We sell 16 mm sound projectors to film clubs and schools, and the speaker in the lid can't fill a hall. I want a powered speaker they can carry in and stand by the screen: one portable cabinet with a loudspeaker and its own valve amplifier. These people service their own kit and keep octal valves in a drawer, so please stay with those. Reckon on 2,000 a year.

It should give at least 20 W through a two-hour programme in a hall at 35 °C. The signal comes from the projector's speaker output, which needs a 16 ohm load and has a cable ending in a 6.35 mm phone plug. Mains is 115 V, 50 or 60 Hz, on an ordinary cord with an IEC C13 connector. If the amplifier dies in mid-film, the projector must be able to drive the loudspeaker directly. They also want a socket for extra speakers. Switch, volume and a power light go on the front, and none of them may stick out past it. The back stays shut during a show with the cords plugged in. Open or shut, a 12 mm finger must reach nothing live.

One person carries it in one hand, so no more than 22 kg empty. The clubs' transport racks have bays 500 wide, 320 deep and 510 mm high, and it has to go in with everything that sticks out. A gloved hand needs 35 mm under the grip, and the grip must take an 800 N jerk, about 3.5 times the packed weight. Packed means with a full 1600 ft reel inside (349 mm across, 8 mm bore, about 2 kg) and the projector's two reel arms, which are 19 mm round and 250 mm long.

**Design reasoning**

**What fills the box**

The rack bay, the reel and the loudspeaker set the size. For the loudspeaker I take a bought 305 mm, 16 ohm driver. Its cone works over about 260 mm, or 530 cm². A 250 mm driver works over some 210 mm, or 346 cm², and would need 1.5 times the stroke for the same bass.

Amplifier and driver side by side need 305 + 205 + 36 for two walls = 546 mm, and the bay is 500 wide. So the driver goes above the amplifier. From the floor up: foot 10, covering 0.5, bottom 18, chassis 85, gap 29, driver 305, gap 2, top 22, covering 0.5. That makes 472 mm.

Depth follows from the chassis. It is 205 deep with a 20 mm flange behind, and stands 0.5 mm inside an 18 mm front. With 11.5 mm free behind the flange and a 15 mm door, the case is 270 deep in the wood. The reel hangs on the door, behind the driver's magnet, and the arms stand against one side wall.

**A wooden shell with leaning sides**

The case is plywood: 18 mm sides, bottom and fronts, a 22 mm top, a 15 mm door and a 12 mm baffle. There are about 12 litres of wood in it. Fibreboard would add around a kilo and holds screws poorly in its edges, where the back is fixed. A moulded case would need very large tools for 2,000 a year. Plywood needs only a saw, a router and drilling jigs.

The case is widest at a band 148.5 mm above the floor, and its sides lean in 4° above and below it. The top is thick enough for its 20 mm corner radius to be cut within the one board. Dowels of 6 mm locate the boards and glue holds them. Leathercloth 0.5 mm thick covers the shell and fronts, dark above the band and light below, with the seam at the band.

**A door that stays where it is left**

Hinges along a leaning edge would give the door a leaning axis, and it would swing by itself. I part the back on a plumb line instead. A narrow stile is screwed to the shell and the door hangs on it from two stock hinges, opening 180°. The stile must come off for the amplifier: the opening ends 165.5 mm from the centre line, and the chassis flange reaches 180.

The door has a notch 260 wide and 75 high, open at the bottom, so it shuts over plugged cords. A quarter-turn catch draws it against an adjustable keeper. A turned steel post, 7.9 mm in diameter, takes the reel. Four spring clips and a beech rest take the arms.

**A handle that rises**

A fixed handle needs 35 mm of hand room plus 17 mm of bar and shell. On a 472 mm case that makes 524, and the bay is 510. So the handle slides: down it stands 27 mm high, and raised by 30 it leaves 40 mm beneath the bar.

The load runs through a folded steel channel, 23 wide, 13.5 high and 2 thick; the ABS shell only makes it comfortable. With 800 N at mid-span between bolts 152 apart, the moment is 800 × 152 / 4 = 30,400 N·mm. On a section modulus of 172 mm³ that is 177 MPa, against 235 for S235.

Two M5 bolts in steel sleeves slide in acetal bushes pressed into the top, each with a collar underneath. A pull 59 mm off centre, at the end of the grip, puts 800 × 135 / 152 = 711 N on one side. The bush's lower end, 72 mm², then sees 9.9 MPa, and the plywood under the collar, 226 mm², sees 3.1 MPa. Acetal yields at about 65 MPa. Birch takes about 6.7 across the grain, but the model says only plywood, so the top must be ordered in birch.

A sliding handle can wedge. With bushes 51 mm long and a friction of 0.4, that takes a pull 51 / (2 × 0.4) = 64 mm off centre, and a finger at the end of the grip pulls no further out than 59. Pulled up by its overhanging ends the handle may stick, so it is raised by the middle. Springs below the top draw it back down.

**Amplifier, controls and failure in mid-film**

Two beam tetrodes in push-pull follow a double triode, with a valve rectifier; all four have octal bases. A 16 ohm resistor must load the projector. The program leaves out the board's small components. At 100 W the set draws 100 / 115 = 0.87 A, and a 3 A fuse leaves room for the surge at switching on.

The chassis is folded from 1.2 mm steel, with a flange on all four walls and eight screws through the bottom. The valve sockets sit on a circuit board 40 mm below the deck, and the valves rise through 44 mm holes that also pass air.

Six smoothing capacitors stand beside the sockets. With both output valves pulled and the mains 10% high, the supply reaches an estimated 518 V. Single 500 V capacitors stand that only briefly and could burst, so there are three pairs of 350 V, each pair in series with equal resistors across them: 700 V together.

The controls sit on the chassis's front wall, 19 mm behind the face of the covering, and show through a window. Knob and lever both end just short of that face.

The amplifier feeds the driver through a phone plug in a jack on the basket. Pull that plug, put the projector's cable in its place, and the speaker plays without mains. A second jack on the rear of the chassis feeds extra speakers.

**Heat and fingers**

Air enters at the door's lower vents, rises past the valves and leaves at the upper ones. Perforated screens with 5 mm holes leave about 37 cm² open at each level. A louvred steel cover encloses valves, transformers and their leads. Two screws release it. It slides out backward, but the lower hinge overlaps its path by 0.8 mm, so the door and its stile come off first, by four screws.

**How the pieces are made**

Boards are sawn or routed and drilled in jigs, so they have plain bevels and round inside corners. Chassis, cover and screens are punched from sheet, the first two then folded, with holes kept clear of the bends. Only small pieces justify moulds: the handle, with 2.5 mm walls, 1.5° of draft and an open underside, the knob and the feet. Grip bar, keeper and catch cam are laser cut and folded, bushes and reel post are turned, and coverings and cloth are cut on steel-rule dies. Transformers, valves, capacitors, cut-out, driver, hinges, catch, controls and fasteners are bought.

**Order of assembly**

1. Glue up bottom, sides and top; add the cleats, baffle and fronts, then the coverings.
2. Bolt in the driver; fit the handle, the grille, the bead, the nameplate and the feet.
3. Fit the keeper, clips and rest inside.
4. Slide the wired amplifier in from behind, screw it down, and plug in the link and the valves. Add the cover.
5. Hang the door with its stile.

**Check against the brief**

- Rack bay, 500 × 320 × 510 mm: met. 441 wide; 288 deep from nameplate screws to catch key; 499 high with the handle down.
- Mass: not yet shown. I calculate about 20 kg against 22, but on assumed weights for the driver and transformers. Get the suppliers' figures and add them up again. Weigh the first samples.
- Hand room: met, 40 mm.
- Grip at 800 N: met by the sums above with a birch top, including a pull at the end of the grip.
- Reel and arms: met. The reel clears the top board by 4.5 mm, and the arms, 250 long, have about 270 mm of height.
- Controls behind the front: not yet met with every board. As drawn they end 0.5 mm behind it, but only if the chassis is held back while it is screwed down, since its screw holes allow 0.5 mm of play. An 18 mm front may also come 0.9 mm thin (EN 315), which uses up that room, so the chassis and its screw holes must move 1 mm back. The bead and nameplate do stand proud.
- 115 V through an IEC C14 inlet, cords with the back shut, direct drive, extra speakers, octal valves: met.
- 50 or 60 Hz: open. The model gives the mains transformer no frequency; order it for 50 Hz, which is harder on the core.
- 16 ohm load: missed. The model doesn't have the resistor, which has to stand the projector's full output. Ask the buyer for that wattage, take a resistor rated at twice as much, since it works in a hot chassis, and find it a place there; its heat counts in the two-hour test.
- 20 W: to be tested. I estimate 25 W, on assumed winding resistances. An extra 16 ohm speaker lies parallel to the driver and halves the load to 8 ohms, so measure that case too.
- Two hours at 35 °C: to be tested. A stowed reel hangs 9 mm in front of the vents at both levels, so it must come off before switching on. In case it is forgotten, a thermal cut-out under the deck, between the rectifier and the mains transformer, breaks the mains. The test must also give its trip temperature: it has to hold through the two hours, but trip before anything overheats with a reel stowed.
- 12 mm finger: to be tested. The screens' 5 mm holes stop it, but the cord notch and, with the door open, the cover's cut-away round the driver need trying with a test finger.

Other weak spots: the bead is held by glue alone. The control plate is earthed only through the potentiometer's toothed washers. Paint under them could spoil that bond, so plate and chassis are masked there before painting, in a circle 15 mm across that the knob hides. The bond still needs measuring.

The model's release waits for the load resistor, the chassis's new place, the birch top, the transformer's 50 Hz rating, the suppliers' weights and the cut-out's trip temperature.

design.py (build123d, millimetres) builds the pieces and their assembly, and ends with product, the parts list, where each made piece names the folder of its shop programs. Its other words: bodies: what moves as one, the first standing still; joins: how the copies of a body hold; joints: a tree, each at 0 in the pose drawn; after: joints that move first; holds_by: the pair that keeps a setting, or hand, or load; stops: copies that meet at the end of a range; springs: their two ends; cables: drawn only; order: each copy with the way it comes from, and how far; show: about six seconds of the product at work; yearly: how many are made in a year; spec: the ratings, loads, sizes and flows of such a product. Part 1 of 2:

FILE: design.py
"""Powered speaker for a 16 mm sound projector: plywood case, 305 mm driver, 25 W valve amplifier."""
from math import cos, radians, sin, tan

from build123d import *


# Case. Heights named v are measured from the band, where the case is widest.
HALF, UP, DOWN, FOOT_H, TAPER = 220, 323, 138, 10, 4
SKIN = 0.5  # grained leathercloth over the wood
DEPTH = 270
WALL, TOP_T, DOOR_T, BAFFLE_T = 18, 22, 15, 12  # plywood
TOP_R, BOTTOM_R, EDGE_R = 20, 9, 8
SIN, COS, TAN = (f(radians(TAPER)) for f in (sin, cos, tan))
BAND, SHELL = FOOT_H + SKIN + DOWN, DEPTH - WALL - DOOR_T
MID, UPPER, LOWER = WALL + SHELL / 2, UP - TOP_T, DOWN - WALL
DOWEL_D, DOWEL_L, DOWEL_HOLE, DOWEL_IN, DOWEL_YS = 6, 25, 13, 9.5, (-85, 0, 85)
FRONT_DOWEL_X, FRONT_DOWEL_V = 130, 30
CLEAT, CLEAT_L, CLEAT_AT, CLEAT_PITCH = 22, 110, (70, 230), 60
FOOT_D, FOOT_WEB, FOOT_X, FOOT_Y = 22, 4, 184, 98
PILOT = {2.2: 1.6, 3.5: 2.5, 4.2: 3}
M4_SHORT = 10  # one length of screw for transformers, board, cover and cam

# Grille and driver
BORDER, GRILLE_V, BEAD_D, BEAD_R, BEAD_SUNK, BEAD_SEAM, GLUE = 27, 293, 4, 5, 1, 0.4, 0.05
LEDGE_X, LEDGE_RAMP = 178, 7  # the lower front rises behind the bead to seat it
CLOTH_T, CLOTH_GAP, CLOTH_WRAP = 0.5, 0.5, 12
REBATE, STAPLE, STAPLE_WIRE, STAPLES, STAPLE_END = 1.2, (10, 8), 0.6, 5, 25
GRILLE_T, STILE, RAIL, GRILLE_SCREW_IN, GRILLE_SCREW_V = 15, 35, 20, 24, 100
CLOTH_IN, DRIVER_V, SEAT_DEPTH = BEAD_D + CLOTH_GAP, GRILLE_V / 2, BEAD_SUNK + BEAD_D / 2 + GLUE - SKIN
DRIVER_D, CUTOUT, BOLT_CIRCLE, RIM, BAFFLE_LOW, BAFFLE_GAP = 305, 280, 295, 6, -30, 0.5  # 12 inch driver

# Front
WINDOW, WINDOW_R, WINDOW_EDGE, CONTROL_V, CONTROL_X = (140, 58), 8, 3, -75, 40
PLATE_T, FIELD, PLATE_RIM = 2, 0.5, 2
PLATE, PLATE_R, PLATE_UP = (128, 51), 6, 2
TICKS, SWEEP, TICK_R, TICK_L, TICK_W = 11, 300, 16, 6, 1
NAME, NAME_R, NAME_AT, NAME_HOLES = (164, 20), 1, (-109, -13), [(-76, 0), (71, 0)]
KNOB_D, KNOB_H, KNOB_UP, THROW = 24, 16, 2.5, 20
KNOB_BORE, KNOB_BORE_L, SHAFT, FLAT, SET_D, SET_Z = 6.4, 12, 6.35, 2.4, 3, 9
KNOB_RECESS, SET_HOLE, NUT_Y, NUT_SLOT, NUT_SLOT_L, NUT_DRAFT = 3.5, 3.2, 7.4, (5.8, 2.7), 8.7, 0.5  # the set screw runs in a trapped M3 nut
POT_BUSH, TOGGLE_BUSH, LAMP_BUSH = 9.52, 11.9, 17.46  # 3/8-32, 15/32-32 and 11/16-27 threads
POT_HOLE, TOGGLE_HOLE, LAMP_HOLE = 9.8, 12.2, 17.8
LOCK_T = 0.5  # toothed washers lock screws and bushes; they bite through the paint to earth the cover and transformers, and earth the plate on bare seats

# Handle
HANDLE_L, HANDLE_H, HANDLE_END, HANDLE_RAKE, HANDLE_CLEAR = 268, 27, 21.5, 4.5, 4.5
ARCH_H, ARCH_TOP, ARCH_FOOT, HEEL = 19, 59, 69, 83
HANDLE_W, HANDLE_WALL, HANDLE_Y, DRAFT = 30, 2.5, 125, 1.5
BAR, BAR_T, BAR_Z, BOSS_X = (194, 23, 13.5), 2, 10, 90
BAR_SLOPE = (57, 3.5)  # the flanges fall away under the crown
LIFT, LIFT_X, SLEEVE_D, SLEEVE_BORE = 30, 76, 10, 6  # the handle rises to leave 40 for the fingers
BUSH_D, BUSH_FIT, BUSH_BORE, COLLAR_D, COLLAR_T = 14, 0.08, 10.3, 22, 3
BUSH_UP, BUSH_TAIL = 30, 18  # so long that a pull anywhere on the grip can't wedge it
SPRING_D, SPRING_WIRE, SPRING_L = 18, 1.1, BUSH_TAIL + LIFT  # draws the handle down onto the case
SLEEVE_L = BAR_Z + SKIN + TOP_T + COLLAR_T + SPRING_L

# Door and its fittings
VENT, VENT_PITCH, VENT_VS, PORT = (30, 86), 55, (0, 230), (260, 75)
SCREEN, SCREEN_T, SCREEN_PITCH, MESH_D, MESH_PITCH, MESH = (230, 106), 0.8, (214, 90), 5, 7, (4, 12)
LEAF, LEAF_T, HINGE_AT, HINGE_SCREW, HINGE_ROW = (30, 76), 2, (-10, 240), 20, (-27, 0, 27)
KNUCKLE, HINGE_PIN, DOOR_GAP, BACK_SCREW_X, BACK_SCREW_VS = 9, 5, 1, 180, (60, 180)
PIN_X = 165  # the back is parted on a plumb line, so that the door stays where it is left
CATCH_AT, CATCH_IN, CATCH_D, CATCH_FLATS, CATCH_GRIP, SQUARE = 22, 45, 19, 16, 6, 8  # for the 19 x 16 double-D body of a cam lock
KEEPER, KEEPER_T, KEEPER_SCREW, KEEPER_PITCH, KEEPER_SLOT = (22, 35, 36), 2, 25, 20, (8, 4)
CLIP_ATS, CLIP_Y, CLIP_PITCH, REST_AT, REST_L = (110, 235), 10, 40, 20, 80
CAM_T, CAM_REACH, CAM_HALF, CAM_LIP, CAM_RAMP = 2, 36, 10, 9, 20
REEL_V, POST_D, POST_L, POST_BASE, POST_BASE_L, POST_THREAD = 122, 7.9, 29, 20, 9, 12  # for the 8 mm bore of a 16 mm film reel, up to 1600 ft (349 across)

# Amplifier, measured from the middle of the chassis on the case floor
CHASSIS, STEEL, FLANGE, FLANGE_HOLE, BOLT_X, BOLT_Y = (320, 205, 85), 1.2, 20, 11, 80, 70
COVER_T, COVER_H, COVER_FRONT, COVER_REAR, COVER_FLANGE, COVER_HOLE, SKIRT = 1, 102, -83, 84, 16, (100, 93), 18
COVER_X, BAY = CHASSIS[0] / 2 + 0.3 + COVER_T, [(135, COVER_FRONT), (38, -19)]  # the bay clears the driver's basket
PEG_Y, PEG_Z, FORK = -70, -10, (16, 4.4)
LOUVRE, LOUVRE_PITCH, LOUVRES, LOUVRE_Z = (46, 10, 4), (54, 14), (5, 5), 54
SLOT, SLOT_PITCH, COVER_SLOTS, COVER_SLOT_Y, SIDE_SLOTS, SIDE_SLOT_Z = (36, 5), 10, (17, 2), 32, 13, 38
VALVES, CHIMNEY = [(-32, 4), (-32, 54), (32, 54), (32, 4)], 44
OCTAL = [(7.62, -7.62), (10.16, 0), (7.62, 7.62), (0, 10.16), (-7.62, 7.62), (-10.16, 0), (-7.62, -7.62), (0, -10.16)]
MAINS_IRON, OUTPUT_IRON, CHOKE_IRON = (118, 20, 32), (-118, 20, 28), (118, -61, 18)  # x, y, width of the core's tongue
GROMMET_HOLE, GLAND_HOLE, GLAND_AT, CLINCH = 14, 12.2, (82, 45), {3: 4.2, 4: 5.4, 5: 6.4}
BOARD, BOARD_Y, BOARD_T, STANDOFF_L, STANDOFF_D = (220, 130), 20, 2, 40, 7.1  # 8.8 is free over the 30 high capacitors
CAPACITORS, CAP_D, CAP_H, CAP_PINS = [(x, y) for x in (-72, 72) for y in (12, 39, 66)], 22, 30, [(0, -5), (0, 5)]  # three pairs in series
TRIP_AT, TRIP_D, TRIP_H, TRIP_TAGS = (60, -22), 16, 12, [(-4, 0, -18), (4, 0, -18)]  # thermal cut-out, between rectifier and mains transformer
KEY_D, KEY_L, KEY_HOLE = 8, 14.2, 9  # octal base
STANDOFFS = [(-88, -37), (88, -37), (-102, 77), (102, 77), (0, 4), (0, 54)]
REAR_Z, FUSE_X, INLET_X, EARTH_X, INPUT_X, OUTPUT_X, INLET, INLET_PITCH = 22, 105, 55, 5, -55, -105, (27.5, 20), 40  # IEC C14
PADS = {"mains": [(102, -18 + 9 * i) for i in range(7)], "choke": [(102, -29), (102, -38)], "output": [(-100, 40 + 10 * i) for i in range(3)],
        "input": [(-64, 80.5), (-72, 80.5)], "feedback": [(-104, 23), (-100, 31)], "volume": [(-7, -38), (0, -38), (7, -38)]}
DECK, APRON, BOARD_TOP, CONTROL_Z = CHASSIS[2], CHASSIS[1] / 2, CHASSIS[2] - STANDOFF_L, LOWER + CONTROL_V
AMP_Y = WALL + 0.5 + APRON
LOW = (Align.CENTER, Align.CENTER, Align.MIN)


def half(v, inset=0):
    """Half the case's width at the height v."""
    return HALF - abs(v) * TAN - inset / COS


def leaned(out, along):
    """x and v of a point measured out from, and up along, the upper right side."""
    return HALF + out * COS - along * SIN, out * SIN + along * COS


def four(x, y, at=(0, 0)):
    return [(at[0] + i * x, at[1] + j * y) for i in (-1, 1) for j in (-1, 1)]


def both(points):
    return [(s * x, y) for s in (-1, 1) for x, y in points]


def bell(iron, side):
    """Where the leads leave a transformer's front (-1) or rear (1) end bell."""
    return iron[0], iron[1] + side * 1.2 * iron[2]


FRAME_DOWELS = both([(FRONT_DOWEL_X, UPPER + DOWEL_IN), (half(FRONT_DOWEL_V) - DOWEL_IN, FRONT_DOWEL_V)])
LOWER_DOWELS = both([(FRONT_DOWEL_X, -LOWER - DOWEL_IN)])
CLEAT_SCREWS = both([leaned(-WALL - CLEAT / 2, s + i * CLEAT_PITCH / 2) for s in CLEAT_AT for i in (-1, 1)])
GRILLE_SCREWS = both([(half(v, BORDER + CLOTH_IN + GRILLE_SCREW_IN), v) for v in (DRIVER_V - GRILLE_SCREW_V, DRIVER_V + GRILLE_SCREW_V)])
DRIVER_BOLTS = four(*[BOLT_CIRCLE / 2 * cos(radians(45))] * 2, (0, DRIVER_V))
NAME_SCREWS = [(NAME_AT[0] + x, NAME_AT[1] + v) for x, v in NAME_HOLES]
CONTROLS = [(-CONTROL_X, LAMP_HOLE), (0, POT_HOLE), (CONTROL_X, TOGGLE_HOLE)]
FLANGE_NUTS = four(CHASSIS[0] / 2 + FLANGE_HOLE, BOLT_Y) + both([(BOLT_X, APRON + FLANGE_HOLE)]) + both([(BOLT_X, STEEL + FLANGE_HOLE - APRON)])
FEET, CHASSIS_BOLTS, BUSHES = four(FOOT_X, FOOT_Y), [(x, y + AMP_Y - MID) for x, y in FLANGE_NUTS], both([(LIFT_X, HANDLE_Y - MID)])
DOOR_HINGE_SCREWS, STILE_HINGE_SCREWS = ([(PIN_X + s * HINGE_SCREW, v + z) for v in HINGE_AT for z in HINGE_ROW] for s in (-1, 1))
STILE_SCREWS = [(half(v) - DOWEL_IN, v) for v in BACK_SCREW_VS] + [(BACK_SCREW_X, UPPER + DOWEL_IN), (BACK_SCREW_X, -LOWER - DOWEL_IN)]
SCREEN_SCREWS = [p for v in VENT_VS for p in four(SCREEN_PITCH[0] / 2, SCREEN_PITCH[1] / 2, (0, v))]
CATCH, KEEPER_Y = both([leaned(-WALL - CATCH_IN, CATCH_AT)])[0], SHELL / 2 - CATCH_GRIP + KEEPER_T
CLIP_YS = [CLIP_Y + s * CLIP_PITCH / 2 for s in (-1, 1)]
IRON_SCREWS = [p for x, y, a in (MAINS_IRON, OUTPUT_IRON, CHOKE_IRON) for p in four(a, a, (x, y))]
COVER_SCREWS = both([COVER_HOLE])
GROMMETS = [bell(MAINS_IRON, -1), bell(MAINS_IRON, 1), bell(OUTPUT_IRON, -1), bell(OUTPUT_IRON, 1), bell(CHOKE_IRON, 1)]
DECK_HOLES = [(CLINCH[4], IRON_SCREWS + COVER_SCREWS), (4.5, [TRIP_AT]), (STANDOFF_D, STANDOFFS), (GROMMET_HOLE, GROMMETS), (CHIMNEY, VALVES)]
SIDE_HOLES = [(s, PEG_Y, DECK + PEG_Z, 4) for s in (-1, 1)] + [(-1, *GLAND_AT, GLAND_HOLE)]  # side, y, z, diameter
REAR_HOLES = [(FUSE_X, TOGGLE_HOLE), (INLET_X - INLET_PITCH / 2, CLINCH[3]), (INLET_X + INLET_PITCH / 2, CLINCH[3]), (EARTH_X, 4), (INPUT_X, POT_HOLE), (OUTPUT_X, POT_HOLE)]


# Holes that are drilled in a jig: mouth, direction, diameter, depth
def back_holes(points, d=DOWEL_D, depth=DOWEL_HOLE):
    return [((x, y, 0), (0, 0, 1), d, depth) for x, y in points]


def board_holes(v):
    edge = [((s * FRONT_DOWEL_X, -SHELL / 2, DOWEL_IN), (0, 1, 0), DOWEL_D, DOWEL_HOLE) for s in (-1, 1)]
    return back_holes(both([(half(v) - DOWEL_IN, y) for y in DOWEL_YS])) + edge


def side_holes(v):
    up = 1 if v > 0 else -1
    return [((half(z) - HALF - DOWEL_IN, y, z), (0, 0, way), DOWEL_D, DOWEL_HOLE) for z, way in ((0, up), (v, -up)) for y in DOWEL_YS]


def upper_side_holes(front):
    return side_holes(UPPER) + [((half(FRONT_DOWEL_V) - HALF - DOWEL_IN, front * SHELL / 2, FRONT_DOWEL_V), (0, -front, 0), DOWEL_D, DOWEL_HOLE)]


def wall_pilot(y, along):
    x, v = leaned(-WALL, along)
    return (x - HALF, y, v), (COS, 0, SIN), PILOT[3.5], 14


def edge_pilot(x, back, z):
    return (x, back * SHELL / 2, z), (0, -back, 0), PILOT[3.5], 22


TOP_HOLES = board_holes(UPPER) + [edge_pilot(-BACK_SCREW_X, 1, DOWEL_IN)]
BOTTOM_HOLES = board_holes(LOWER) + [edge_pilot(BACK_SCREW_X, 1, DOWEL_IN)]
HINGE_SIDE_HOLES = upper_side_holes(1) + [edge_pilot(x - HALF, -1, v) for x, v in STILE_SCREWS[:2]]
CATCH_SIDE_HOLES = upper_side_holes(-1) + [wall_pilot(KEEPER_Y - KEEPER_SCREW, CATCH_AT + s * KEEPER_PITCH / 2) for s in (-1, 1)] + [
    wall_pilot(y, along) for along in (REST_AT, *CLIP_ATS) for y in CLIP_YS]
REST_HOLES = [((-CLEAT / 2, s * CLIP_PITCH / 2, 0), (1, 0, 0), 4, CLEAT + 2) for s in (-1, 1)]
CLEAT_HOLES = [((0, -CLEAT / 2, s * CLEAT_PITCH / 2), (0, 1, 0), PILOT[3.5], 19) for s in (-1, 1)]
SCREEN_PILOTS = back_holes(SCREEN_SCREWS, PILOT[3.5], 10)


def jig(holes):
    for at, way, d, depth in holes:
        with Locations(Plane(at, z_dir=way)):
            Hole(d / 2, depth)


def drill(points, z, d, depth=None):
    with Locations([(x, y, z) for x, y in points]):
        Hole(d / 2, depth)


# Outlines
def tapered(inset, low, high, r_low=0, r_high=0):
    """The case's outline between two heights, drawn in by inset at the sides."""
    right = [(half(v, inset), v) for v in ([low, 0, high] if low < 0 < high else [low, high])]
    with BuildSketch() as s:
        Polygon(*right, *[(-x, v) for x, v in right[::-1]], align=None)
        for end, r in ((0, r_low), (-1, r_high)):
            if r:
                fillet(s.vertices().group_by(Axis.Y)[end], r)
    return s.sketch


def case_outline(skin=0):
    return tapered(-skin, -DOWN - skin, UP + skin, BOTTOM_R + skin, TOP_R + skin)


def back_outline(side):
    """The door (-1), or the stile that it hangs on (1)."""
    with BuildSketch() as s:
        add(case_outline())
        split(bisect_by=Plane.YZ.offset(PIN_X + side * DOOR_GAP / 2), keep=Keep.TOP if side > 0 else Keep.BOTTOM)
    return s.sketch


def grille(inset, r):
    """The cloth's outline, drawn in by inset all round."""
    return tapered(BORDER + CLOTH_IN + inset, CLOTH_IN + inset, GRILLE_V - CLOTH_IN - inset, r, r)


def frame_window(skin=0):
    """The window in the wood, or in its covering; the bead's seat likewise."""
    wide = SKIN - skin
    return tapered(BORDER + BEAD_D - wide, -20, GRILLE_V - BEAD_D + wide, *[3.5 + wide] * 2)


def bead_seat(skin=0):
    wide = GLUE + SKIN - skin
    return tapered(BORDER - wide, -20, GRILLE_V + wide, *[BEAD_R + BEAD_D / 2 + wide] * 2)


def control_window(skin=0):
    wide = SKIN - skin
    with BuildSketch() as s, Locations((0, CONTROL_V)):
        RectangleRounded(*[size + 2 * wide for size in WINDOW], WINDOW_R + wide)
    return s.sketch


def lower_outline():
    with BuildSketch() as s:
        add(tapered(0, -DOWN, 0, BOTTOM_R))
        Polygon((-LEDGE_X - LEDGE_RAMP, 0), (LEDGE_X + LEDGE_RAMP, 0), (LEDGE_X, BEAD_D), (-LEDGE_X, BEAD_D), align=None)
        fillet(s.vertices().filter_by(lambda p: abs(abs(p.X) - LEDGE_X - LEDGE_RAMP) < 0.01), 8)
    return s.sketch


def cloth_edges():
    """The place and length of each edge of the cloth's face: x lies along it, y points inward."""
    inset = CLOTH_IN + 2 * CLOTH_T
    right = [Vector(half(v, BORDER + inset), v) for v in (inset, GRILLE_V - inset)]
    corners = right + [Vector(-p.X, p.Y) for p in right[::-1]]
    return [(Plane((a + b) / 2, b - a, (0, 0, 1)).location, (b - a).length - CLOTH_T) for a, b in zip(corners, corners[1:] + corners[:1])]


def grille_window():
    return tapered(BORDER + CLOTH_IN + STILE, CLOTH_IN + RAIL, GRILLE_V - CLOTH_IN - RAIL, 20, 20)


def baffle_outline():
    return tapered(WALL + BAFFLE_GAP, BAFFLE_LOW, UPPER - BAFFLE_GAP)


def bead_path():
    low, high, inset = BEAD_D / 2 + GLUE, GRILLE_V - BEAD_D / 2, BORDER + BEAD_D / 2
    right = [(BEAD_SEAM / 2, low), (half(low, inset), low), (half(high, inset), high)]
    return right + [(-x, v) for x, v in right[::-1]]


def folded(middle, t):
    """Section of sheet along its middle line, bent to an inside radius of one thickness."""
    with BuildSketch() as s:
        with BuildLine():
            FilletPolyline(*middle, radius=1.5 * t)
        trace(line_width=t)
    return s.sketch


def turned(*profile):
    with BuildPart() as p:
        with BuildSketch(Plane.XZ):
            Polygon(*profile, align=None)
        revolve(axis=Axis.Z)
    return p.part


# Case
def end_board(v, t, r, holes):
    """Top or bottom, lying on its inner face."""
    with BuildPart() as p:
        with BuildSketch(Plane.XZ):
            with Locations((0, -v)):
                add(tapered(0, v, v + t, 0, r))
        extrude(amount=SHELL / 2, both=True)
        jig(holes)
    return p.part


def make_top():
    with BuildPart() as p:
        add(end_board(UPPER, TOP_T, TOP_R, TOP_HOLES))
        drill(BUSHES, TOP_T, BUSH_D)
    return p.part


def make_bottom():
    with BuildPart() as p:
        add(end_board(LOWER, WALL, BOTTOM_R, BOTTOM_HOLES))
        drill(CHASSIS_BOLTS, WALL, 5)
        drill(FEET, WALL, PILOT[4.2], 12)
    return p.part


def side(v, holes):
    """A side from the band to the height v, about its outer edge at the band."""
    lean, wide = half(v) - HALF, WALL / COS
    with BuildPart() as p:
        with BuildSketch(Plane.XZ):
            Polygon((0, 0), (lean, v), (lean - wide, v), (-wide, 0), align=None)
        extrude(amount=SHELL / 2, both=True)
        jig(holes)
    return p.part


def make_hinge_side():
    return side(UPPER, HINGE_SIDE_HOLES)


def make_catch_side():
    return side(UPPER, CATCH_SIDE_HOLES)


def make_lower_side():
    return side(-LOWER, side_holes(-LOWER))


def make_cleat():
    with BuildPart() as p:
        Box(CLEAT, CLEAT, CLEAT_L)
        jig(CLEAT_HOLES)
    return p.part


def make_arm_rest():
    """The projector's reel arms stand on it"""
    with BuildPart() as p:
        Box(CLEAT, REST_L, CLEAT)
        jig(REST_HOLES)
    return p.part


def face_board(outline, t, skin=0):
    """A front or back, with its outer edge rounded."""
    with BuildPart() as p:
        extrude(outline, t + skin)
        fillet(p.edges().group_by(Axis.Z)[-1], EDGE_R + skin)
    return p.part


def seat(outline, depth, skin=0):
    """The room for the bead in a front."""
    with BuildPart() as p:
        extrude(Pos(0, 0, WALL - depth + skin) * outline, 2 * BEAD_D)
        fillet(p.edges().group_by(Axis.Z)[0], BEAD_D / 2 - skin)
    return p.part


def upper_face(skin=0):
    with BuildPart() as p:
        add(face_board(case_outline(skin), WALL, skin))
        split(bisect_by=Plane.XZ, keep=Keep.BOTTOM)
        extrude(frame_window(skin), 2 * WALL, mode=Mode.SUBTRACT)
        add(seat(bead_seat(skin), SEAT_DEPTH + SKIN, skin), mode=Mode.SUBTRACT)
    return p.part


def lower_face(skin=0):
    with BuildPart() as p:
        add(face_board(case_outline(skin), WALL, skin))
        split(bisect_by=Plane.XZ, keep=Keep.TOP)
        extrude(control_window(skin), 2 * WALL, mode=Mode.SUBTRACT)
        fillet(p.faces().sort_by(Axis.Z)[-1].inner_wires()[0].edges(), WINDOW_EDGE + skin)
    return p.part


def make_front_frame():
    with BuildPart() as p:
        add(upper_face())
        jig(back_holes(FRAME_DOWELS))
    return p.part


def make_lower_front():
    with BuildPart() as p:
        extrude(lower_outline(), WALL)
        split(bisect_by=Plane.XZ, keep=Keep.BOTTOM)
        add(seat(tapered(0, 0, 20, 3, 3), SEAT_DEPTH), mode=Mode.SUBTRACT)
        add(lower_face())
        drill(NAME_SCREWS, WALL, PILOT[2.2], 9)
        jig(back_holes(LOWER_DOWELS))
    return p.part

def covering(face):
    """Stretched over a front, round its edge and into its window."""
    with BuildPart() as p:
        add(face(SKIN))
        add(face(), mode=Mode.SUBTRACT)
    return p.part


def make_frame_covering():
    return covering(upper_face)


def make_front_covering():
    return covering(lower_face)


def wrap(v, r, d, holes):
    """One strip from the band, over the top or bottom at v, to the band."""
    with BuildPart() as p:
        with BuildSketch(Plane.XZ):
            add(tapered(-SKIN, 0, v + SKIN, 0, r + SKIN))
            add(tapered(0, 0, v, 0, r), mode=Mode.SUBTRACT)
        extrude(amount=SHELL / 2, both=True)
        drill(holes, v, d)
    return p.part


UPPER_WRAP, LOWER_WRAP = (UP, TOP_R, BUSH_D + 1, BUSHES), (DOWN, BOTTOM_R, 5, FEET + CHASSIS_BOLTS)


def make_upper_covering():
    return wrap(*UPPER_WRAP)


def make_lower_covering():
    return wrap(*LOWER_WRAP)

def make_baffle():
    with BuildPart() as p:
        extrude(baffle_outline(), BAFFLE_T)
        drill([(0, DRIVER_V)], BAFFLE_T, CUTOUT)
        drill(GRILLE_SCREWS, BAFFLE_T, 4)
        for points, d, sink in ((CLEAT_SCREWS, 4, 7.2), (DRIVER_BOLTS, 4.5, 9.2)):
            with Locations([(x, v, BAFFLE_T) for x, v in points]):
                CounterSinkHole(d / 2, sink / 2, counter_sink_angle=90)
    return p.part


def make_grille_frame():
    with BuildPart() as p:
        extrude(Pos(0, 0, REBATE) * grille(CLOTH_T, 2), GRILLE_T - REBATE)
        extrude(grille(CLOTH_WRAP + 2, 4), REBATE)
        extrude(grille_window(), GRILLE_T, mode=Mode.SUBTRACT)
        drill(GRILLE_SCREWS, 0, PILOT[3.5], 11)
    return p.part


def cloth_flap(long):
    """Folded round the frame's edge into the rebate on its back, where its ends are mitred."""
    t, high, low = CLOTH_T, GRILLE_T + CLOTH_T / 2, REBATE - CLOTH_T / 2
    right = [(long / 2, -2 * t), (long / 2, 0), (long / 2 - CLOTH_WRAP - 2, CLOTH_WRAP)]
    with BuildPart() as p:
        extrude(Plane.YZ * folded([(t, high), (-1.5 * t, high), (-1.5 * t, low), (CLOTH_WRAP, low)], t), long / 2, both=True)
        with BuildSketch():
            Polygon(*right, *[(-x, y) for x, y in right[::-1]], align=None)
        extrude(amount=GRILLE_T + t, mode=Mode.INTERSECT)
    return p.part


def make_grille_cloth():
    """Cut flat with open corners, pulled taut over the frame and stapled."""
    with BuildPart() as p:
        extrude(Pos(0, 0, GRILLE_T) * grille(2 * CLOTH_T, 0), CLOTH_T)
        for place, long in cloth_edges():
            add(place * cloth_flap(long))
    return p.part


def make_bead():
    with BuildPart() as p:
        with BuildLine() as path:
            FilletPolyline(*bead_path(), radius=BEAD_R)
        with BuildSketch(Plane((*bead_path()[0], 0), z_dir=(1, 0, 0))):
            Circle(BEAD_D / 2)
        sweep(path=path.line)
    return p.part


def rimmed_plate(size, r, up=0):
    """A plate with a sunk field inside a raised rim."""
    with BuildPart() as p:
        with BuildSketch(), Locations((0, up)):
            RectangleRounded(*size, r)
        extrude(amount=PLATE_T)
        with BuildSketch(Plane.XY.offset(PLATE_T)), Locations((0, up)):
            RectangleRounded(*[s - 2 * PLATE_RIM for s in size], max(r - PLATE_RIM, 2))
        extrude(amount=-FIELD, mode=Mode.SUBTRACT)
    return p.part


def make_nameplate():
    with BuildPart() as p:
        add(rimmed_plate(NAME, NAME_R))
        drill(NAME_HOLES, PLATE_T, 2.5)
    return p.part


def make_control_plate():
    with BuildPart() as tick:
        with BuildSketch():
            SlotOverall(TICK_L, TICK_W)
            split(bisect_by=Plane.XZ)
        revolve(axis=Axis.X)
    with BuildPart() as p:
        add(rimmed_plate(PLATE, PLATE_R, PLATE_UP))
        with Locations((0, 0, PLATE_T - FIELD)), PolarLocations(TICK_R, TICKS, 90 - SWEEP / 2, SWEEP, endpoint=True):
            add(tick.part, mode=Mode.SUBTRACT)
        for x, d in CONTROLS:
            drill([(x, 0)], PLATE_T, d)
    return p.part


def knob_blank():
    """The knob as moulded, pointing to +y."""
    r, mouth = KNOB_D / 2, NUT_Y + (SET_Z - KNOB_RECESS) * tan(radians(NUT_DRAFT))
    with BuildPart() as p:
        with BuildSketch():
            Polygon((-5, -11), (5, -11), (6, 0), (3, 11.3), (-3, 11.3), (-6, 0), align=None)
        extrude(amount=KNOB_H, taper=4)
        fillet(p.edges().group_by(Axis.Z)[1], 2)
        fillet(p.edges().group_by(Axis.Z)[-1], 1)
        add(turned((0, 0), (r, 0), (r - 0.2, 3), (r - 2, 6), (0, 6.5)))
        add(turned((0, 0), (8.5, 0), (8.3, KNOB_RECESS), (0, KNOB_RECESS)), mode=Mode.SUBTRACT)  # room for the panel nut
        Cone(3, 2.8, KNOB_BORE_L, align=LOW, mode=Mode.SUBTRACT)
        with BuildSketch(Plane.XY.offset(KNOB_RECESS)), Locations((0, NUT_SLOT[1] / 2 - mouth)):
            RectangleRounded(*NUT_SLOT, 0.3)
        extrude(amount=NUT_SLOT_L, taper=NUT_DRAFT, mode=Mode.SUBTRACT)  # the set screw's nut slides in from behind
    return p.part


def make_knob():
    with BuildPart() as p:
        add(knob_blank())
        Hole(KNOB_BORE / 2, KNOB_BORE_L)  # for a 1/4 inch shaft
        jig([((0, -KNOB_D / 2, SET_Z), (0, 1, 0), SET_HOLE, KNOB_D / 2)])  # clears the set screw
    return p.part


def make_foot():
    r = FOOT_D / 2
    with BuildPart() as p:
        Cone(r, r - 1, FOOT_H, align=LOW)
        fillet(p.edges().sort_by(Axis.Z)[-1], 4)
        add(turned((0, 0), (2.2, 0), (2.2, FOOT_WEB), (5, FOOT_WEB), (5.2, FOOT_H), (0, FOOT_H)), mode=Mode.SUBTRACT)
    return p.part


# Handle, about the middle of its feet
def handle_body(wall):
    """The handle's outside, or the room inside that wall."""
    end, wide = HANDLE_L / 2 - wall, HANDLE_W / 2 - wall
    with BuildPart() as p:
        with BuildSketch(Plane.XZ):
            with BuildLine():
                crown = ThreePointArc((HANDLE_RAKE - end, HANDLE_END - wall), (0, HANDLE_H - wall), (end - HANDLE_RAKE, HANDLE_END - wall))
                Polyline(crown @ 1, (end, 0), (-end, 0), crown @ 0)
            make_face()
        extrude(amount=HANDLE_W, both=True)
        with BuildSketch(Plane.YZ):
            Trapezoid(2 * wide, 2 * HANDLE_H, 90 - DRAFT, align=(Align.CENTER, Align.MIN))
        extrude(amount=HANDLE_L, both=True, mode=Mode.INTERSECT)
        fillet(p.edges().filter_by(lambda e: e.center().Z > 1), 0.5 if wall else 2)
    return p.part


def under_handle():
    """All that lies below the handle's lower edge."""
    right = [(HANDLE_L, -HANDLE_H), (HANDLE_L, HANDLE_CLEAR), (HEEL + 1, HANDLE_CLEAR), (HEEL, 0), (ARCH_FOOT, 0), (ARCH_TOP, ARCH_H)]
    with BuildPart() as p:
        with BuildSketch(Plane.XZ) as s:
            Polygon(*right, *[(-x, z) for x, z in right[::-1]], align=None)
            fillet(s.vertices().group_by(Axis.Y)[-1], 7)
        extrude(amount=2 * HANDLE_W, both=True)
    return p.part


def make_handle():
    with BuildPart() as p:
        add(handle_body(0))
        add(handle_body(HANDLE_WALL), mode=Mode.SUBTRACT)
        add(under_handle(), mode=Mode.SUBTRACT)
        with Locations([(x, 0, BAR_Z + BAR_T) for x in (-BOSS_X, BOSS_X)]):  # screw bosses
            Cone(3.5, 3.7, 11, align=LOW)
            Hole(1.4, 10)
    return p.part


def make_grip_bar():
    y = (BAR[1] - BAR_T) / 2
    with BuildPart() as p:
        extrude(Plane.YZ * folded([(-y, BAR[2]), (-y, BAR_T / 2), (y, BAR_T / 2), (y, BAR[2])], BAR_T), BAR[0] / 2, both=True)
        with BuildSketch(Plane.XZ):
            Polygon((BAR[0] / 2 - BAR_SLOPE[0], BAR[2]), (BAR[0] / 2, BAR[2] - BAR_SLOPE[1]), (BAR[0] / 2, BAR[2]), align=None)
            mirror(about=Plane.YZ)
        extrude(amount=BAR[1], both=True, mode=Mode.SUBTRACT)
        drill(both([(LIFT_X, 0)]), 0, CLINCH[5])
        drill(both([(BOSS_X, 0)]), 0, 4)
    return p.part


def make_lift_sleeve():
    with BuildPart() as p:
        Cylinder(SLEEVE_D / 2, SLEEVE_L, align=LOW)
        Hole(SLEEVE_BORE / 2)
    return p.part


def make_lift_bush():
    """Pressed into the top by a knurled seat; drawn about the face of the collar that bears under it"""
    with BuildPart() as p:
        with Locations((0, 0, -COLLAR_T - BUSH_TAIL)):
            Cylinder((BUSH_D + BUSH_FIT) / 2, BUSH_UP + COLLAR_T + BUSH_TAIL, align=LOW)
        with Locations((0, 0, -COLLAR_T)):
            Cylinder(COLLAR_D / 2, COLLAR_T, align=LOW)
        Hole(BUSH_BORE / 2)
    return p.part


def make_lift_spring():
    return make_ring(SPRING_D - 2 * SPRING_WIRE, SPRING_D, SPRING_L)


# Door, seen from behind
def door_openings():
    with BuildSketch() as s:
        with Locations([(0, v) for v in VENT_VS]), GridLocations(VENT_PITCH, 0, 4, 1):
            RectangleRounded(*VENT, 12)
        with Locations((0, -DOWN)):  # open below, so that the door shuts over plugged cords
            RectangleRounded(PORT[0], 2 * PORT[1], 12)
    return s.sketch


def catch_hole():
    """Its flats keep the catch's body from turning."""
    with BuildSketch() as s:
        with Locations(CATCH):
            Circle((CATCH_D + 0.4) / 2)
            Rectangle(CATCH_FLATS + 0.4, 2 * CATCH_D, mode=Mode.INTERSECT)
        fillet(s.vertices().filter_by(lambda p: abs(p.Y - CATCH[1]) > 1), 3.5)
    return s.sketch


def make_door():
    """Painted to match the covering."""
    with BuildPart() as p:
        add(face_board(back_outline(-1), DOOR_T))
        for opening in (door_openings(), catch_hole()):
            extrude(opening, DOOR_T, mode=Mode.SUBTRACT)
        with Locations((0, REEL_V, DOOR_T)):
            CounterSinkHole(2.75, 5.7, counter_sink_angle=90)
        drill(DOOR_HINGE_SCREWS, DOOR_T, PILOT[3.5], 11.5)
        jig(SCREEN_PILOTS)
    return p.part


def make_hinge_stile():
    """Screwed on, so that it comes off with the door when the amplifier is taken out."""
    with BuildPart() as p:
        add(face_board(back_outline(1), DOOR_T))
        drill(STILE_HINGE_SCREWS, DOOR_T, PILOT[3.5], 11.5)
        with Locations([(x, v, DOOR_T) for x, v in STILE_SCREWS]):
            CounterSinkHole(2, 3.6, counter_sink_angle=90)
    return p.part


def make_vent_screen():
    with BuildPart() as p:
        with BuildSketch():
            Rectangle(*SCREEN)
            with GridLocations(VENT_PITCH, 0, 4, 1), GridLocations(MESH_PITCH, MESH_PITCH, *MESH):
                Circle(MESH_D / 2, mode=Mode.SUBTRACT)
            with GridLocations(*SCREEN_PITCH, 2, 2):
                Circle(2, mode=Mode.SUBTRACT)
        extrude(amount=SCREEN_T)
    return p.part


def make_keeper():
    """About its outer corner; the leg along y lies on the wall, and slides in its slots until the cam draws the door tight."""
    t = KEEPER_T / 2
    with BuildPart() as p:
        extrude(folded([(-KEEPER[0], t), (-t, t), (-t, KEEPER[1])], KEEPER_T), KEEPER[2] / 2, both=True)
        with BuildSketch(Plane.YZ), Locations((KEEPER_SCREW, 0)), GridLocations(0, KEEPER_PITCH, 1, 2):
            SlotOverall(*KEEPER_SLOT)
        extrude(amount=-KEEPER_T, mode=Mode.SUBTRACT)
    return p.part


def make_catch_cam():
    """Its turned-down lip is the ramp that draws the door shut."""
    t, ramp = CAM_T / 2, radians(CAM_RAMP)
    knee = CAM_HALF + 1.5 * CAM_T * tan(ramp / 2)
    with BuildPart() as p:
        section = folded([(-CAM_HALF, -t), (knee, -t), (knee + CAM_LIP * cos(ramp), -t - CAM_LIP * sin(ramp))], CAM_T)
        extrude(Plane.YZ.offset(-CAM_HALF) * section, CAM_HALF + CAM_REACH, dir=(1, 0, 0))
        Box(SQUARE + 0.2, SQUARE + 0.2, 2 * CAM_T, mode=Mode.SUBTRACT)
    return p.part


def make_reel_post():
    with BuildPart() as p:
        Cylinder(POST_BASE / 2, POST_BASE_L, align=LOW)
        Cylinder(POST_D / 2, POST_L, align=LOW)
        chamfer(p.edges().filter_by(GeomType.CIRCLE).sort_by(Axis.Z)[-1], 0.3)
        Hole(2.5)  # M5
        drill([(0, 0)], POST_L, 5.5, POST_L - POST_THREAD)
    return p.part


# Amplifier
def make_chassis():
    """All four walls have a flange that is bolted down, so that they brace each other."""
    long, t, corner = CHASSIS[0] / 2, STEEL / 2, 2 * STEEL
    a, b, z = long - t, APRON - t, DECK - t
    with BuildPart() as p:
        extrude(Plane.XZ * folded([(-long - FLANGE, t), (-a, t), (-a, z), (a, z), (a, t), (long + FLANGE, t)], STEEL), APRON - corner, both=True)
        extrude(Plane.YZ * folded([(FLANGE + STEEL - APRON, t), (-b, t), (-b, z), (b, z), (b, t), (APRON + FLANGE, t)], STEEL), long - corner, both=True)
        for d, points in DECK_HOLES:
            drill(points, DECK, d, 2 * STEEL)
        drill(FLANGE_NUTS, 0, CLINCH[4], 2 * STEEL)
        jig([((s * long, y, z), (1, 0, 0), d, 2 * STEEL) for s, y, z, d in SIDE_HOLES])
        jig([((x, -APRON, CONTROL_Z), (0, 1, 0), d, 2 * STEEL) for x, d in CONTROLS])
        jig([((x, APRON, REAR_Z), (0, 1, 0), d, 2 * STEEL) for x, d in REAR_HOLES])
        with Locations((INLET_X, APRON, REAR_Z)):
            Box(INLET[0], 4 * STEEL, INLET[1], mode=Mode.SUBTRACT)
        with BuildSketch(Plane.YZ), Locations((0, SIDE_SLOT_Z)), GridLocations(SLOT_PITCH, 0, SIDE_SLOTS, 1):
            SlotOverall(*SLOT, rotation=90)
        extrude(amount=CHASSIS[0], both=True, mode=Mode.SUBTRACT)
    return p.part


def hood():
    """The outside of a louvre, open toward -y."""
    long, wide, high = LOUVRE
    with BuildPart() as p:
        with BuildSketch(Plane.YZ):
            Polygon((-wide / 2, 0), (wide / 2, 0), (-wide / 2, high), align=None)
        extrude(amount=long / 2, both=True)
        with BuildSketch(Plane.XZ):
            Trapezoid(long, high, 45, align=(Align.CENTER, Align.MIN))
        extrude(amount=wide, both=True, mode=Mode.INTERSECT)
    return p.part


def make_cover():
    """Over valves, transformers and their leads. Open toward the baffle, it slides off backward; forks in its skirts sit on two pegs."""
    t, corner = COVER_T / 2, 2 * COVER_T
    a, b, z = COVER_X - t, COVER_REAR - t, COVER_H - t
    with BuildPart() as p:
        extrude(Plane.XZ.offset(-COVER_FRONT) * folded([(-a, -SKIRT), (-a, z), (a, z), (a, -SKIRT)], COVER_T), COVER_REAR - corner - COVER_FRONT, dir=(0, 1, 0))
        extrude(Plane.YZ * folded([(0, z), (b, z), (b, t), (COVER_REAR + COVER_FLANGE, t)], COVER_T), COVER_X - corner, both=True)
        drill(COVER_SCREWS, 0, 4.5, 2 * COVER_T)
        with BuildSketch(Plane.XY.offset(COVER_H)):
            Polygon(*BAY, *[(-x, y) for x, y in BAY[::-1]], align=None)
            with Locations((0, COVER_SLOT_Y)), GridLocations(SLOT_PITCH, SLOT[0] + SLOT_PITCH, *COVER_SLOTS):
                SlotOverall(*SLOT, rotation=90)
        extrude(amount=-COVER_T, mode=Mode.SUBTRACT)
        with BuildSketch(Plane.YZ), Locations((COVER_FRONT, PEG_Z)):
            SlotOverall(2 * FORK[0], FORK[1])
        extrude(amount=COVER_X, both=True, mode=Mode.SUBTRACT)
        for y, mode in ((COVER_REAR, Mode.ADD), (COVER_REAR - COVER_T, Mode.SUBTRACT)):
            with Locations(Plane((0, y, LOUVRE_Z), (-1, 0, 0), (0, 1, 0))), GridLocations(*LOUVRE_PITCH, *LOUVRES):
                add(hood(), mode=mode)
    return p.part


def make_board():
    with BuildPart() as p:
        with BuildSketch(), Locations((0, BOARD_Y)):
            Rectangle(*BOARD)
        extrude(amount=BOARD_T)
        drill(STANDOFFS, 0, 4.3)
        drill(VALVES, 0, KEY_HOLE)
        drill(PADS["volume"], 0, 1.6)
        drill([(x + i, y + j) for x, y in VALVES for i, j in OCTAL], 0, 1.8)
        drill([(x + i, y + j) for x, y in CAPACITORS for i, j in CAP_PINS], 0, 2)
    return p.part


# Bought parts
def make_screw(d, length, head, high, point=0):
    return turned((0, -length), (d / 2 - 0.4 * point - 0.01, -length), (d / 2, d * point - length + 0.01), (d / 2, 0), (head / 2, 0), (head / 2, high * 0.6), (head * 0.32, high), (0, high))


def make_tapping(d, length):
    return make_screw(d, length, 1.9 * d, 0.83 * d, 0.8)


def make_sunk(d, length, head, point=0):
    return turned((0, -length), (d / 2 - 0.4 * point - 0.01, -length), (d / 2, d * point - length + 0.01), (d / 2, (d - head) / 2), (head / 2, 0), (0, 0))


def make_ring(bore, d, t):
    return turned((bore / 2, 0), (d / 2, 0), (d / 2, t), (bore / 2, t))


def make_nut(d, flats, t):
    with BuildPart() as p:
        with BuildSketch():
            RegularPolygon(flats / 2, 6, major_radius=False)
            Circle(d / 2, mode=Mode.SUBTRACT)
        extrude(amount=t)
    return p.part


def make_clinch(d, body, high):
    return turned((d / 2, -0.9), (CLINCH[d] / 2, -0.9), (CLINCH[d] / 2, 0), (body / 2, 0), (body / 2, high), (d / 2, high))


def make_dowel():
    return Cylinder((DOWEL_D - 0.1) / 2, DOWEL_L)


def make_staple():
    """About the face of its crown that bears on the cloth."""
    (wide, long), w = STAPLE, STAPLE_WIRE
    with BuildPart() as p:
        with Locations((0, 0, -w)):
            Box(wide, w, long + w, align=LOW)
        Box(wide - 2 * w, w, long, align=LOW, mode=Mode.SUBTRACT)
    return p.part


def make_stud():
    return turned((0, 0), (2, 0), (2, 10), (0, 10))

def make_grommet():
    r = GROMMET_HOLE / 2
    return turned((5, 2), (r + 2, 2), (r + 2, 0), (r, 0), (r, -STEEL), (r + 1, -STEEL), (r, -STEEL - 2), (5, -STEEL - 2))


def make_gland():
    """Grips the lead to the driver, which is pulled when the link is unplugged."""
    with BuildPart() as p:
        add(turned((3.25, -8), (6, -8), (6, 5.5), (8.4, 5.5), (8.4, 16), (6, 22), (3.25, 22)))
        add(make_nut(12, 15, 3.5))
    return p.part


def tagged(body, tags):
    """A bought part with its solder tags, given by their tips."""
    with BuildPart() as p:
        add(body)
        with Locations(tags):
            Box(3, 0.8, 7, align=LOW)
    return p.part


POT_TAGS, TOGGLE_TAGS, LAMP_TAGS = [(-7, -6, -19), (0, -9, -19), (7, -6, -19)], [(0, -8, -24), (0, 8, -24)], [(0, -4, -31), (0, 4, -31)]
JACK_TAGS, FUSE_TAGS, INLET_TAGS = [(-6, 0, -33), (6, 0, -33)], [(0, -3.5, -46), (0, 3.5, -46)], [(-7, -2, -23), (0, 2, -23), (7, -2, -23)]  # a jack's tip and sleeve; live, earth and neutral of IEC C14
LINK_AT, LINK_H, PHONE_D, PHONE_L = (98, 0, 92), 40, 6.35, 30.5  # 1/4 inch phone plug, as on the projector's cable
PIVOT, SOCKET_H, IRON_FOOT = 6, 12, 1.5

def make_potentiometer():
    return tagged(turned((0, -13), (12, -13), (12, -STEEL - LOCK_T), (POT_BUSH / 2, -STEEL - LOCK_T), (POT_BUSH / 2, 5.3), (3.2, 5.3), (3.2, -8), (0, -8)), POT_TAGS)


def make_volume_shaft():
    with BuildPart() as p:
        add(turned((0, -8), (SHAFT / 2, -8), (SHAFT / 2, 14), (0, 14)))
        with Locations((0, -FLAT - SHAFT / 2, 7)):
            Box(SHAFT, SHAFT, 10, align=LOW, mode=Mode.SUBTRACT)
    return p.part


def make_line_switch():
    with BuildPart() as p:
        add(turned((0, -STEEL - LOCK_T), (TOGGLE_BUSH / 2, -STEEL - LOCK_T), (TOGGLE_BUSH / 2, 7.5), (3.55, 7.5), (3.55, 2.4), (0, 2.4)))
        with Locations((0, 0, -18)):
            Box(15, 28, 18 - STEEL - LOCK_T, align=LOW)
    return tagged(p.part, TOGGLE_TAGS)


def make_thermal_switch():
    """About the face that lies under the deck, with its stud pointing up."""
    r = TRIP_D / 2
    return tagged(turned((0, -TRIP_H), (r, -TRIP_H), (r, 0), (2, 0), (2, 6), (0, 6)), TRIP_TAGS)


def make_switch_lever():
    with BuildPart() as p:
        Sphere(3.5)
        Cone(1.6, 2.3, 10, align=LOW)
        with Locations((0, 0, 10)):
            Sphere(2.4)
    return p.part


def make_lamp_holder():
    r, face = LAMP_BUSH / 2, PLATE_T - FIELD
    return tagged(turned((0, -25), (6.5, -25), (6.5, -10), (r, -10), (r, face), (9.8, face), (9.8, 3.5), (7.5, 3.5), (7.5, 7), (5.5, 7), (5.5, -5), (4.7, -5), (4.7, -18), (0, -18)), LAMP_TAGS)


def make_bulb():
    """NE-51 on a BA9s base, whose bayonet pins are not drawn"""
    return turned((0, -18), (4.6, -18), (4.6, -5), (5, -3), (5, 7), (3.5, 10), (0, 11))


def make_lamp_shell():
    with BuildPart() as p:
        add(turned((0, 3.5), (9.3, 3.5), (9.3, 15), (0, 15)))
        fillet(p.edges().sort_by(Axis.Z)[-1], 7)
        add(turned((0, 3.5), (7.5, 3.5), (7.5, 8), (6, 11), (0, 12)), mode=Mode.SUBTRACT)
    return p.part


def make_jack():
    """For a 1/4 inch phone plug, 30.5 long."""
    return tagged(turned((0, -27), (9.5, -27), (9.5, -STEEL), (POT_BUSH / 2, -STEEL), (POT_BUSH / 2, 6), (3.2, 6), (3.2, -26), (0, -26)), JACK_TAGS)


def make_fuse_holder():
    r = TOGGLE_BUSH / 2
    return tagged(turned((0, -40), (5.5, -40), (5.5, -10), (r, -10), (r, 0), (8.5, 0), (8.5, 3), (4.5, 3), (4.5, -5), (3.3, -5), (3.3, -32), (0, -32)), FUSE_TAGS)


def make_fuse_carrier():
    with BuildPart() as p:
        add(turned((3.3, -4), (4.5, -4), (4.5, 3), (7.5, 3), (7, 10), (0, 10), (0, 0), (3.3, 0)))
        with Locations((0, 0, 10)):  # for a coin
            Box(16, 2, 4, mode=Mode.SUBTRACT)
    return p.part


def make_arm_clip():
    """Spring clip for a projector's reel arm."""
    jaw = [(6, 0.4), (11, 10), (7, 20), (10, 24)]
    with BuildPart() as p:
        extrude(Plane.XZ * folded([(-x, z) for x, z in jaw[::-1]] + jaw, 0.8), 6, both=True)
        Hole(2, 2)
    return p.part


def make_inlet():
    with BuildPart() as p:
        Box(INLET_PITCH + 10, INLET[1] + 3, 3, align=LOW)
        with Locations((0, 0, -17)):
            Box(INLET[0] - 0.5, INLET[1] - 0.5, 17, align=LOW)
        with Locations((0, 0, -14)):
            Box(24, 16, 17, align=LOW, mode=Mode.SUBTRACT)
        with Locations([(x, y, -14) for x, y, _ in INLET_TAGS]):
            Box(2, 4, 12, align=LOW)
        with Locations((*INLET_TAGS[1][:2], -14)):  # the earth pin meets first
            Box(2, 4, 15, align=LOW)
        drill(both([(INLET_PITCH / 2, 0)]), 0, 3.4)
    return tagged(p.part, INLET_TAGS)


def make_earth_tag():
    with BuildPart() as p:
        with BuildSketch():
            SlotCenterPoint((0, 4), (0, 8), 8)
            Circle(2.15, mode=Mode.SUBTRACT)
        extrude(amount=0.8)
    return p.part


def make_iron(a):
    """An upright transformer or choke on an EI core whose tongue is a wide."""
    with BuildPart() as p:
        with Locations((0, 0, 1.5 * a)):
            Box(1.5 * a, 3 * a, 2.1 * a)
        fillet(p.edges(), a / 8)
        Box(2.5 * a, 1.25 * a, 3 * a, align=LOW)
        with Locations((-a, 0), (a, 0)):
            Box(a / 2, 2 * a + 12, IRON_FOOT, align=LOW)
        drill(four(a, a), 0, 4.5, 2 * IRON_FOOT)
    return p.part


def make_socket():
    """Octal: eight pins on a circle of 17.45."""
    with BuildPart() as p:
        Cylinder(13.5, SOCKET_H, align=LOW)
        with Locations([(x, y, -BOARD_T - 1.5) for x, y in OCTAL]):
            Cylinder(0.8, BOARD_T + 1.5, align=LOW)
        drill([(0, 0)], SOCKET_H, KEY_D + 0.2, SOCKET_H)
        with Locations((0, 0, SOCKET_H)), PolarLocations(17.45 / 2, 8):
            Hole(1.18, SOCKET_H - 1)
    return p.part


def make_capacitor():
    with BuildPart() as p:
        Cylinder(CAP_D / 2, CAP_H, align=LOW)
        with Locations([(x, y, -BOARD_T - 1.5) for x, y in CAP_PINS]):
            Cylinder(0.75, BOARD_T + 1.5, align=LOW)
    return p.part


def make_valve(d, high):
    with BuildPart() as p:
        add(turned((0, -KEY_L), (KEY_D / 2, -KEY_L), (KEY_D / 2, 0), (15.5, 0), (15.5, 18), (d / 2, 24), (d / 2, high), (0, high)))
        fillet(p.edges().sort_by(Axis.Z)[-1], d / 3)
        with Locations((0, 0, -10)), PolarLocations(17.45 / 2, 8):
            Cylinder(1.18, 10, align=LOW)
    return p.part


def make_driver():
    """Basket and magnet, about the face that lies on the baffle."""
    with BuildPart() as p:
        add(turned((139, 0), (DRIVER_D / 2, 0), (DRIVER_D / 2, RIM), (141, RIM), (141, 14), (62, 82), (62, 120), (56, 126), (0, 126), (0, 84), (23, 84), (23, 80), (61, 80), (139, 13)))
        with BuildSketch(), PolarLocations(103, 6, 30):
            SlotOverall(74, 48, rotation=90)
        extrude(amount=80, mode=Mode.SUBTRACT)
        with Locations((LINK_AT[0], 0, 62)):  # jack, for the link or for the projector's cable in passive use
            Box(14, 22, LINK_AT[2] - 62, align=LOW)
        with BuildSketch(Plane.XZ):
            Polygon((91, 56), (105, 44), (105, 62), (91, 62), align=None)
        extrude(amount=11, both=True)
        drill([LINK_AT[:2]], LINK_AT[2], PHONE_D, PHONE_L + 1)
        drill([(x, v - DRIVER_V) for x, v in DRIVER_BOLTS], 0, 5, RIM)
    return p.part


def make_cone():
    return turned((138.9, 4), (134, 2.5), (130, 5), (126, 2.5), (122, 5), (40, 60), (22, 50), (0, 47), (0, 48), (22, 51), (39, 61), (20, 73), (20, 81), (21, 81), (21, 74), (122, 6), (126, 3.5), (130, 6), (134, 3.5), (138.9, 5))


def make_link_plug():
    r = PHONE_D / 2
    return turned((0, -PHONE_L), (r - 0.3, 3 - PHONE_L), (r - 0.9, 7 - PHONE_L), (r, 8 - PHONE_L), (r, 0), (6.5, 0), (6.5, LINK_H - 6), (4, LINK_H), (0, LINK_H))


def make_leaf(on_door):
    """Half of a stock butt hinge, about its pin."""
    (wide, long), r = LEAF, KNUCKLE / 2
    with BuildPart() as p:
        with Locations((-LEAF_T / 2, -wide / 2, 0)):
            Box(LEAF_T, wide, long)
        if on_door:
            Cylinder(r + 0.2, long, mode=Mode.SUBTRACT)
            with Locations((-LEAF_T / 2, -r, 0)):
                Box(LEAF_T, KNUCKLE, long / 3)
            Cylinder(r, long / 3)
            Hole(HINGE_PIN / 2 + 0.05)
        else:
            Cylinder(r, long)
            Cylinder(r + 0.2, long / 3 + 0.2, mode=Mode.SUBTRACT)
            Cylinder(HINGE_PIN / 2, long)
        with Locations([Plane((0, -HINGE_SCREW, z), z_dir=(1, 0, 0)) for z in HINGE_ROW]):
            CounterSinkHole(1.9, 3.55, counter_sink_angle=90)
    return mirror(p.part, Plane.XZ) if on_door else p.part


def make_catch():
    with BuildPart() as p:
        with BuildSketch(Plane.XY.offset(DOOR_T)):
            Circle(CATCH_D / 2)
            Rectangle(CATCH_FLATS, CATCH_D, mode=Mode.INTERSECT)
            Circle(6, mode=Mode.SUBTRACT)
        extrude(amount=0.5 - CATCH_GRIP - DOOR_T)
        add(turned((6, DOOR_T), (13, DOOR_T), (12, DOOR_T + 3), (6, DOOR_T + 3)))
    return p.part


def make_catch_key():
    with BuildPart() as p:
        add(turned((0, -CATCH_GRIP), (5.95, -CATCH_GRIP), (5.95, DOOR_T + 3), (9, DOOR_T + 3), (9, DOOR_T + 5), (0, DOOR_T + 5)))
        with BuildSketch(Plane.XZ), Locations((0, DOOR_T + 9)):
            RectangleRounded(32, 10, 4)
        extrude(amount=2.5, both=True)
        with Locations((0, 0, -CATCH_GRIP - CAM_T)):
            Box(SQUARE, SQUARE, CAM_T, align=LOW)
            Hole(2, 10)
    return p.part


# Places
def front(y, x=0, v=0):
    return Plane((x, y, BAND + v), (1, 0, 0), (0, -1, 0)).location


def rear(y, x=0, v=0):
    return Plane((-x, y, BAND + v), (-1, 0, 0), (0, 1, 0)).location


def control(x, z=0):
    return front(AMP_Y - APRON - z, x, CONTROL_V)


def fitting(x, z=0):
    return rear(AMP_Y + APRON + z, -x, REAR_Z - LOWER)


def side_wall(s, y, z):
    """On a side wall of the chassis, with z pointing out."""
    return AMP * Pos(s * CHASSIS[0] / 2, y, z) * Rot(0, s * 90, 0)


FLIP, LEAN = Rot(0, 180, 0), Rot(0, -TAPER, 0)
RIGHT, LEFT = Pos(HALF, MID, BAND), Pos(-HALF, MID, BAND) * Rot(0, 0, 180)
AMP, HANDLE, FLOOR = Pos(0, AMP_Y, BAND - LOWER), Pos(0, HANDLE_Y, BAND + UP + SKIN), Pos(0, MID, FOOT_H) * FLIP
DOOR, DRIVER, GLAND = rear(DEPTH - DOOR_T), rear(WALL + BAFFLE_T, 0, DRIVER_V), side_wall(-1, *GLAND_AT)
HINGES = [Pos(-PIN_X, DEPTH + LEAF_T, BAND + v) * Rot(0, 0, -90) * FLIP for v in HINGE_AT]
INSIDE = RIGHT * LEAN * Pos(-WALL, 0, 0)
KEEPER_PLACE, LOCK = INSIDE * Pos(0, KEEPER_Y, CATCH_AT) * Rot(180, 0, 0), DOOR * Pos(*CATCH) * Rot(0, 0, 180)
CLIPS = [INSIDE * Pos(0, y, along) * Rot(0, -90, 0) * Rot(0, 0, 90) for along in CLIP_ATS for y in CLIP_YS]
COLLARS = [Pos(x, MID + y, BAND + UPPER) for x, y in BUSHES]
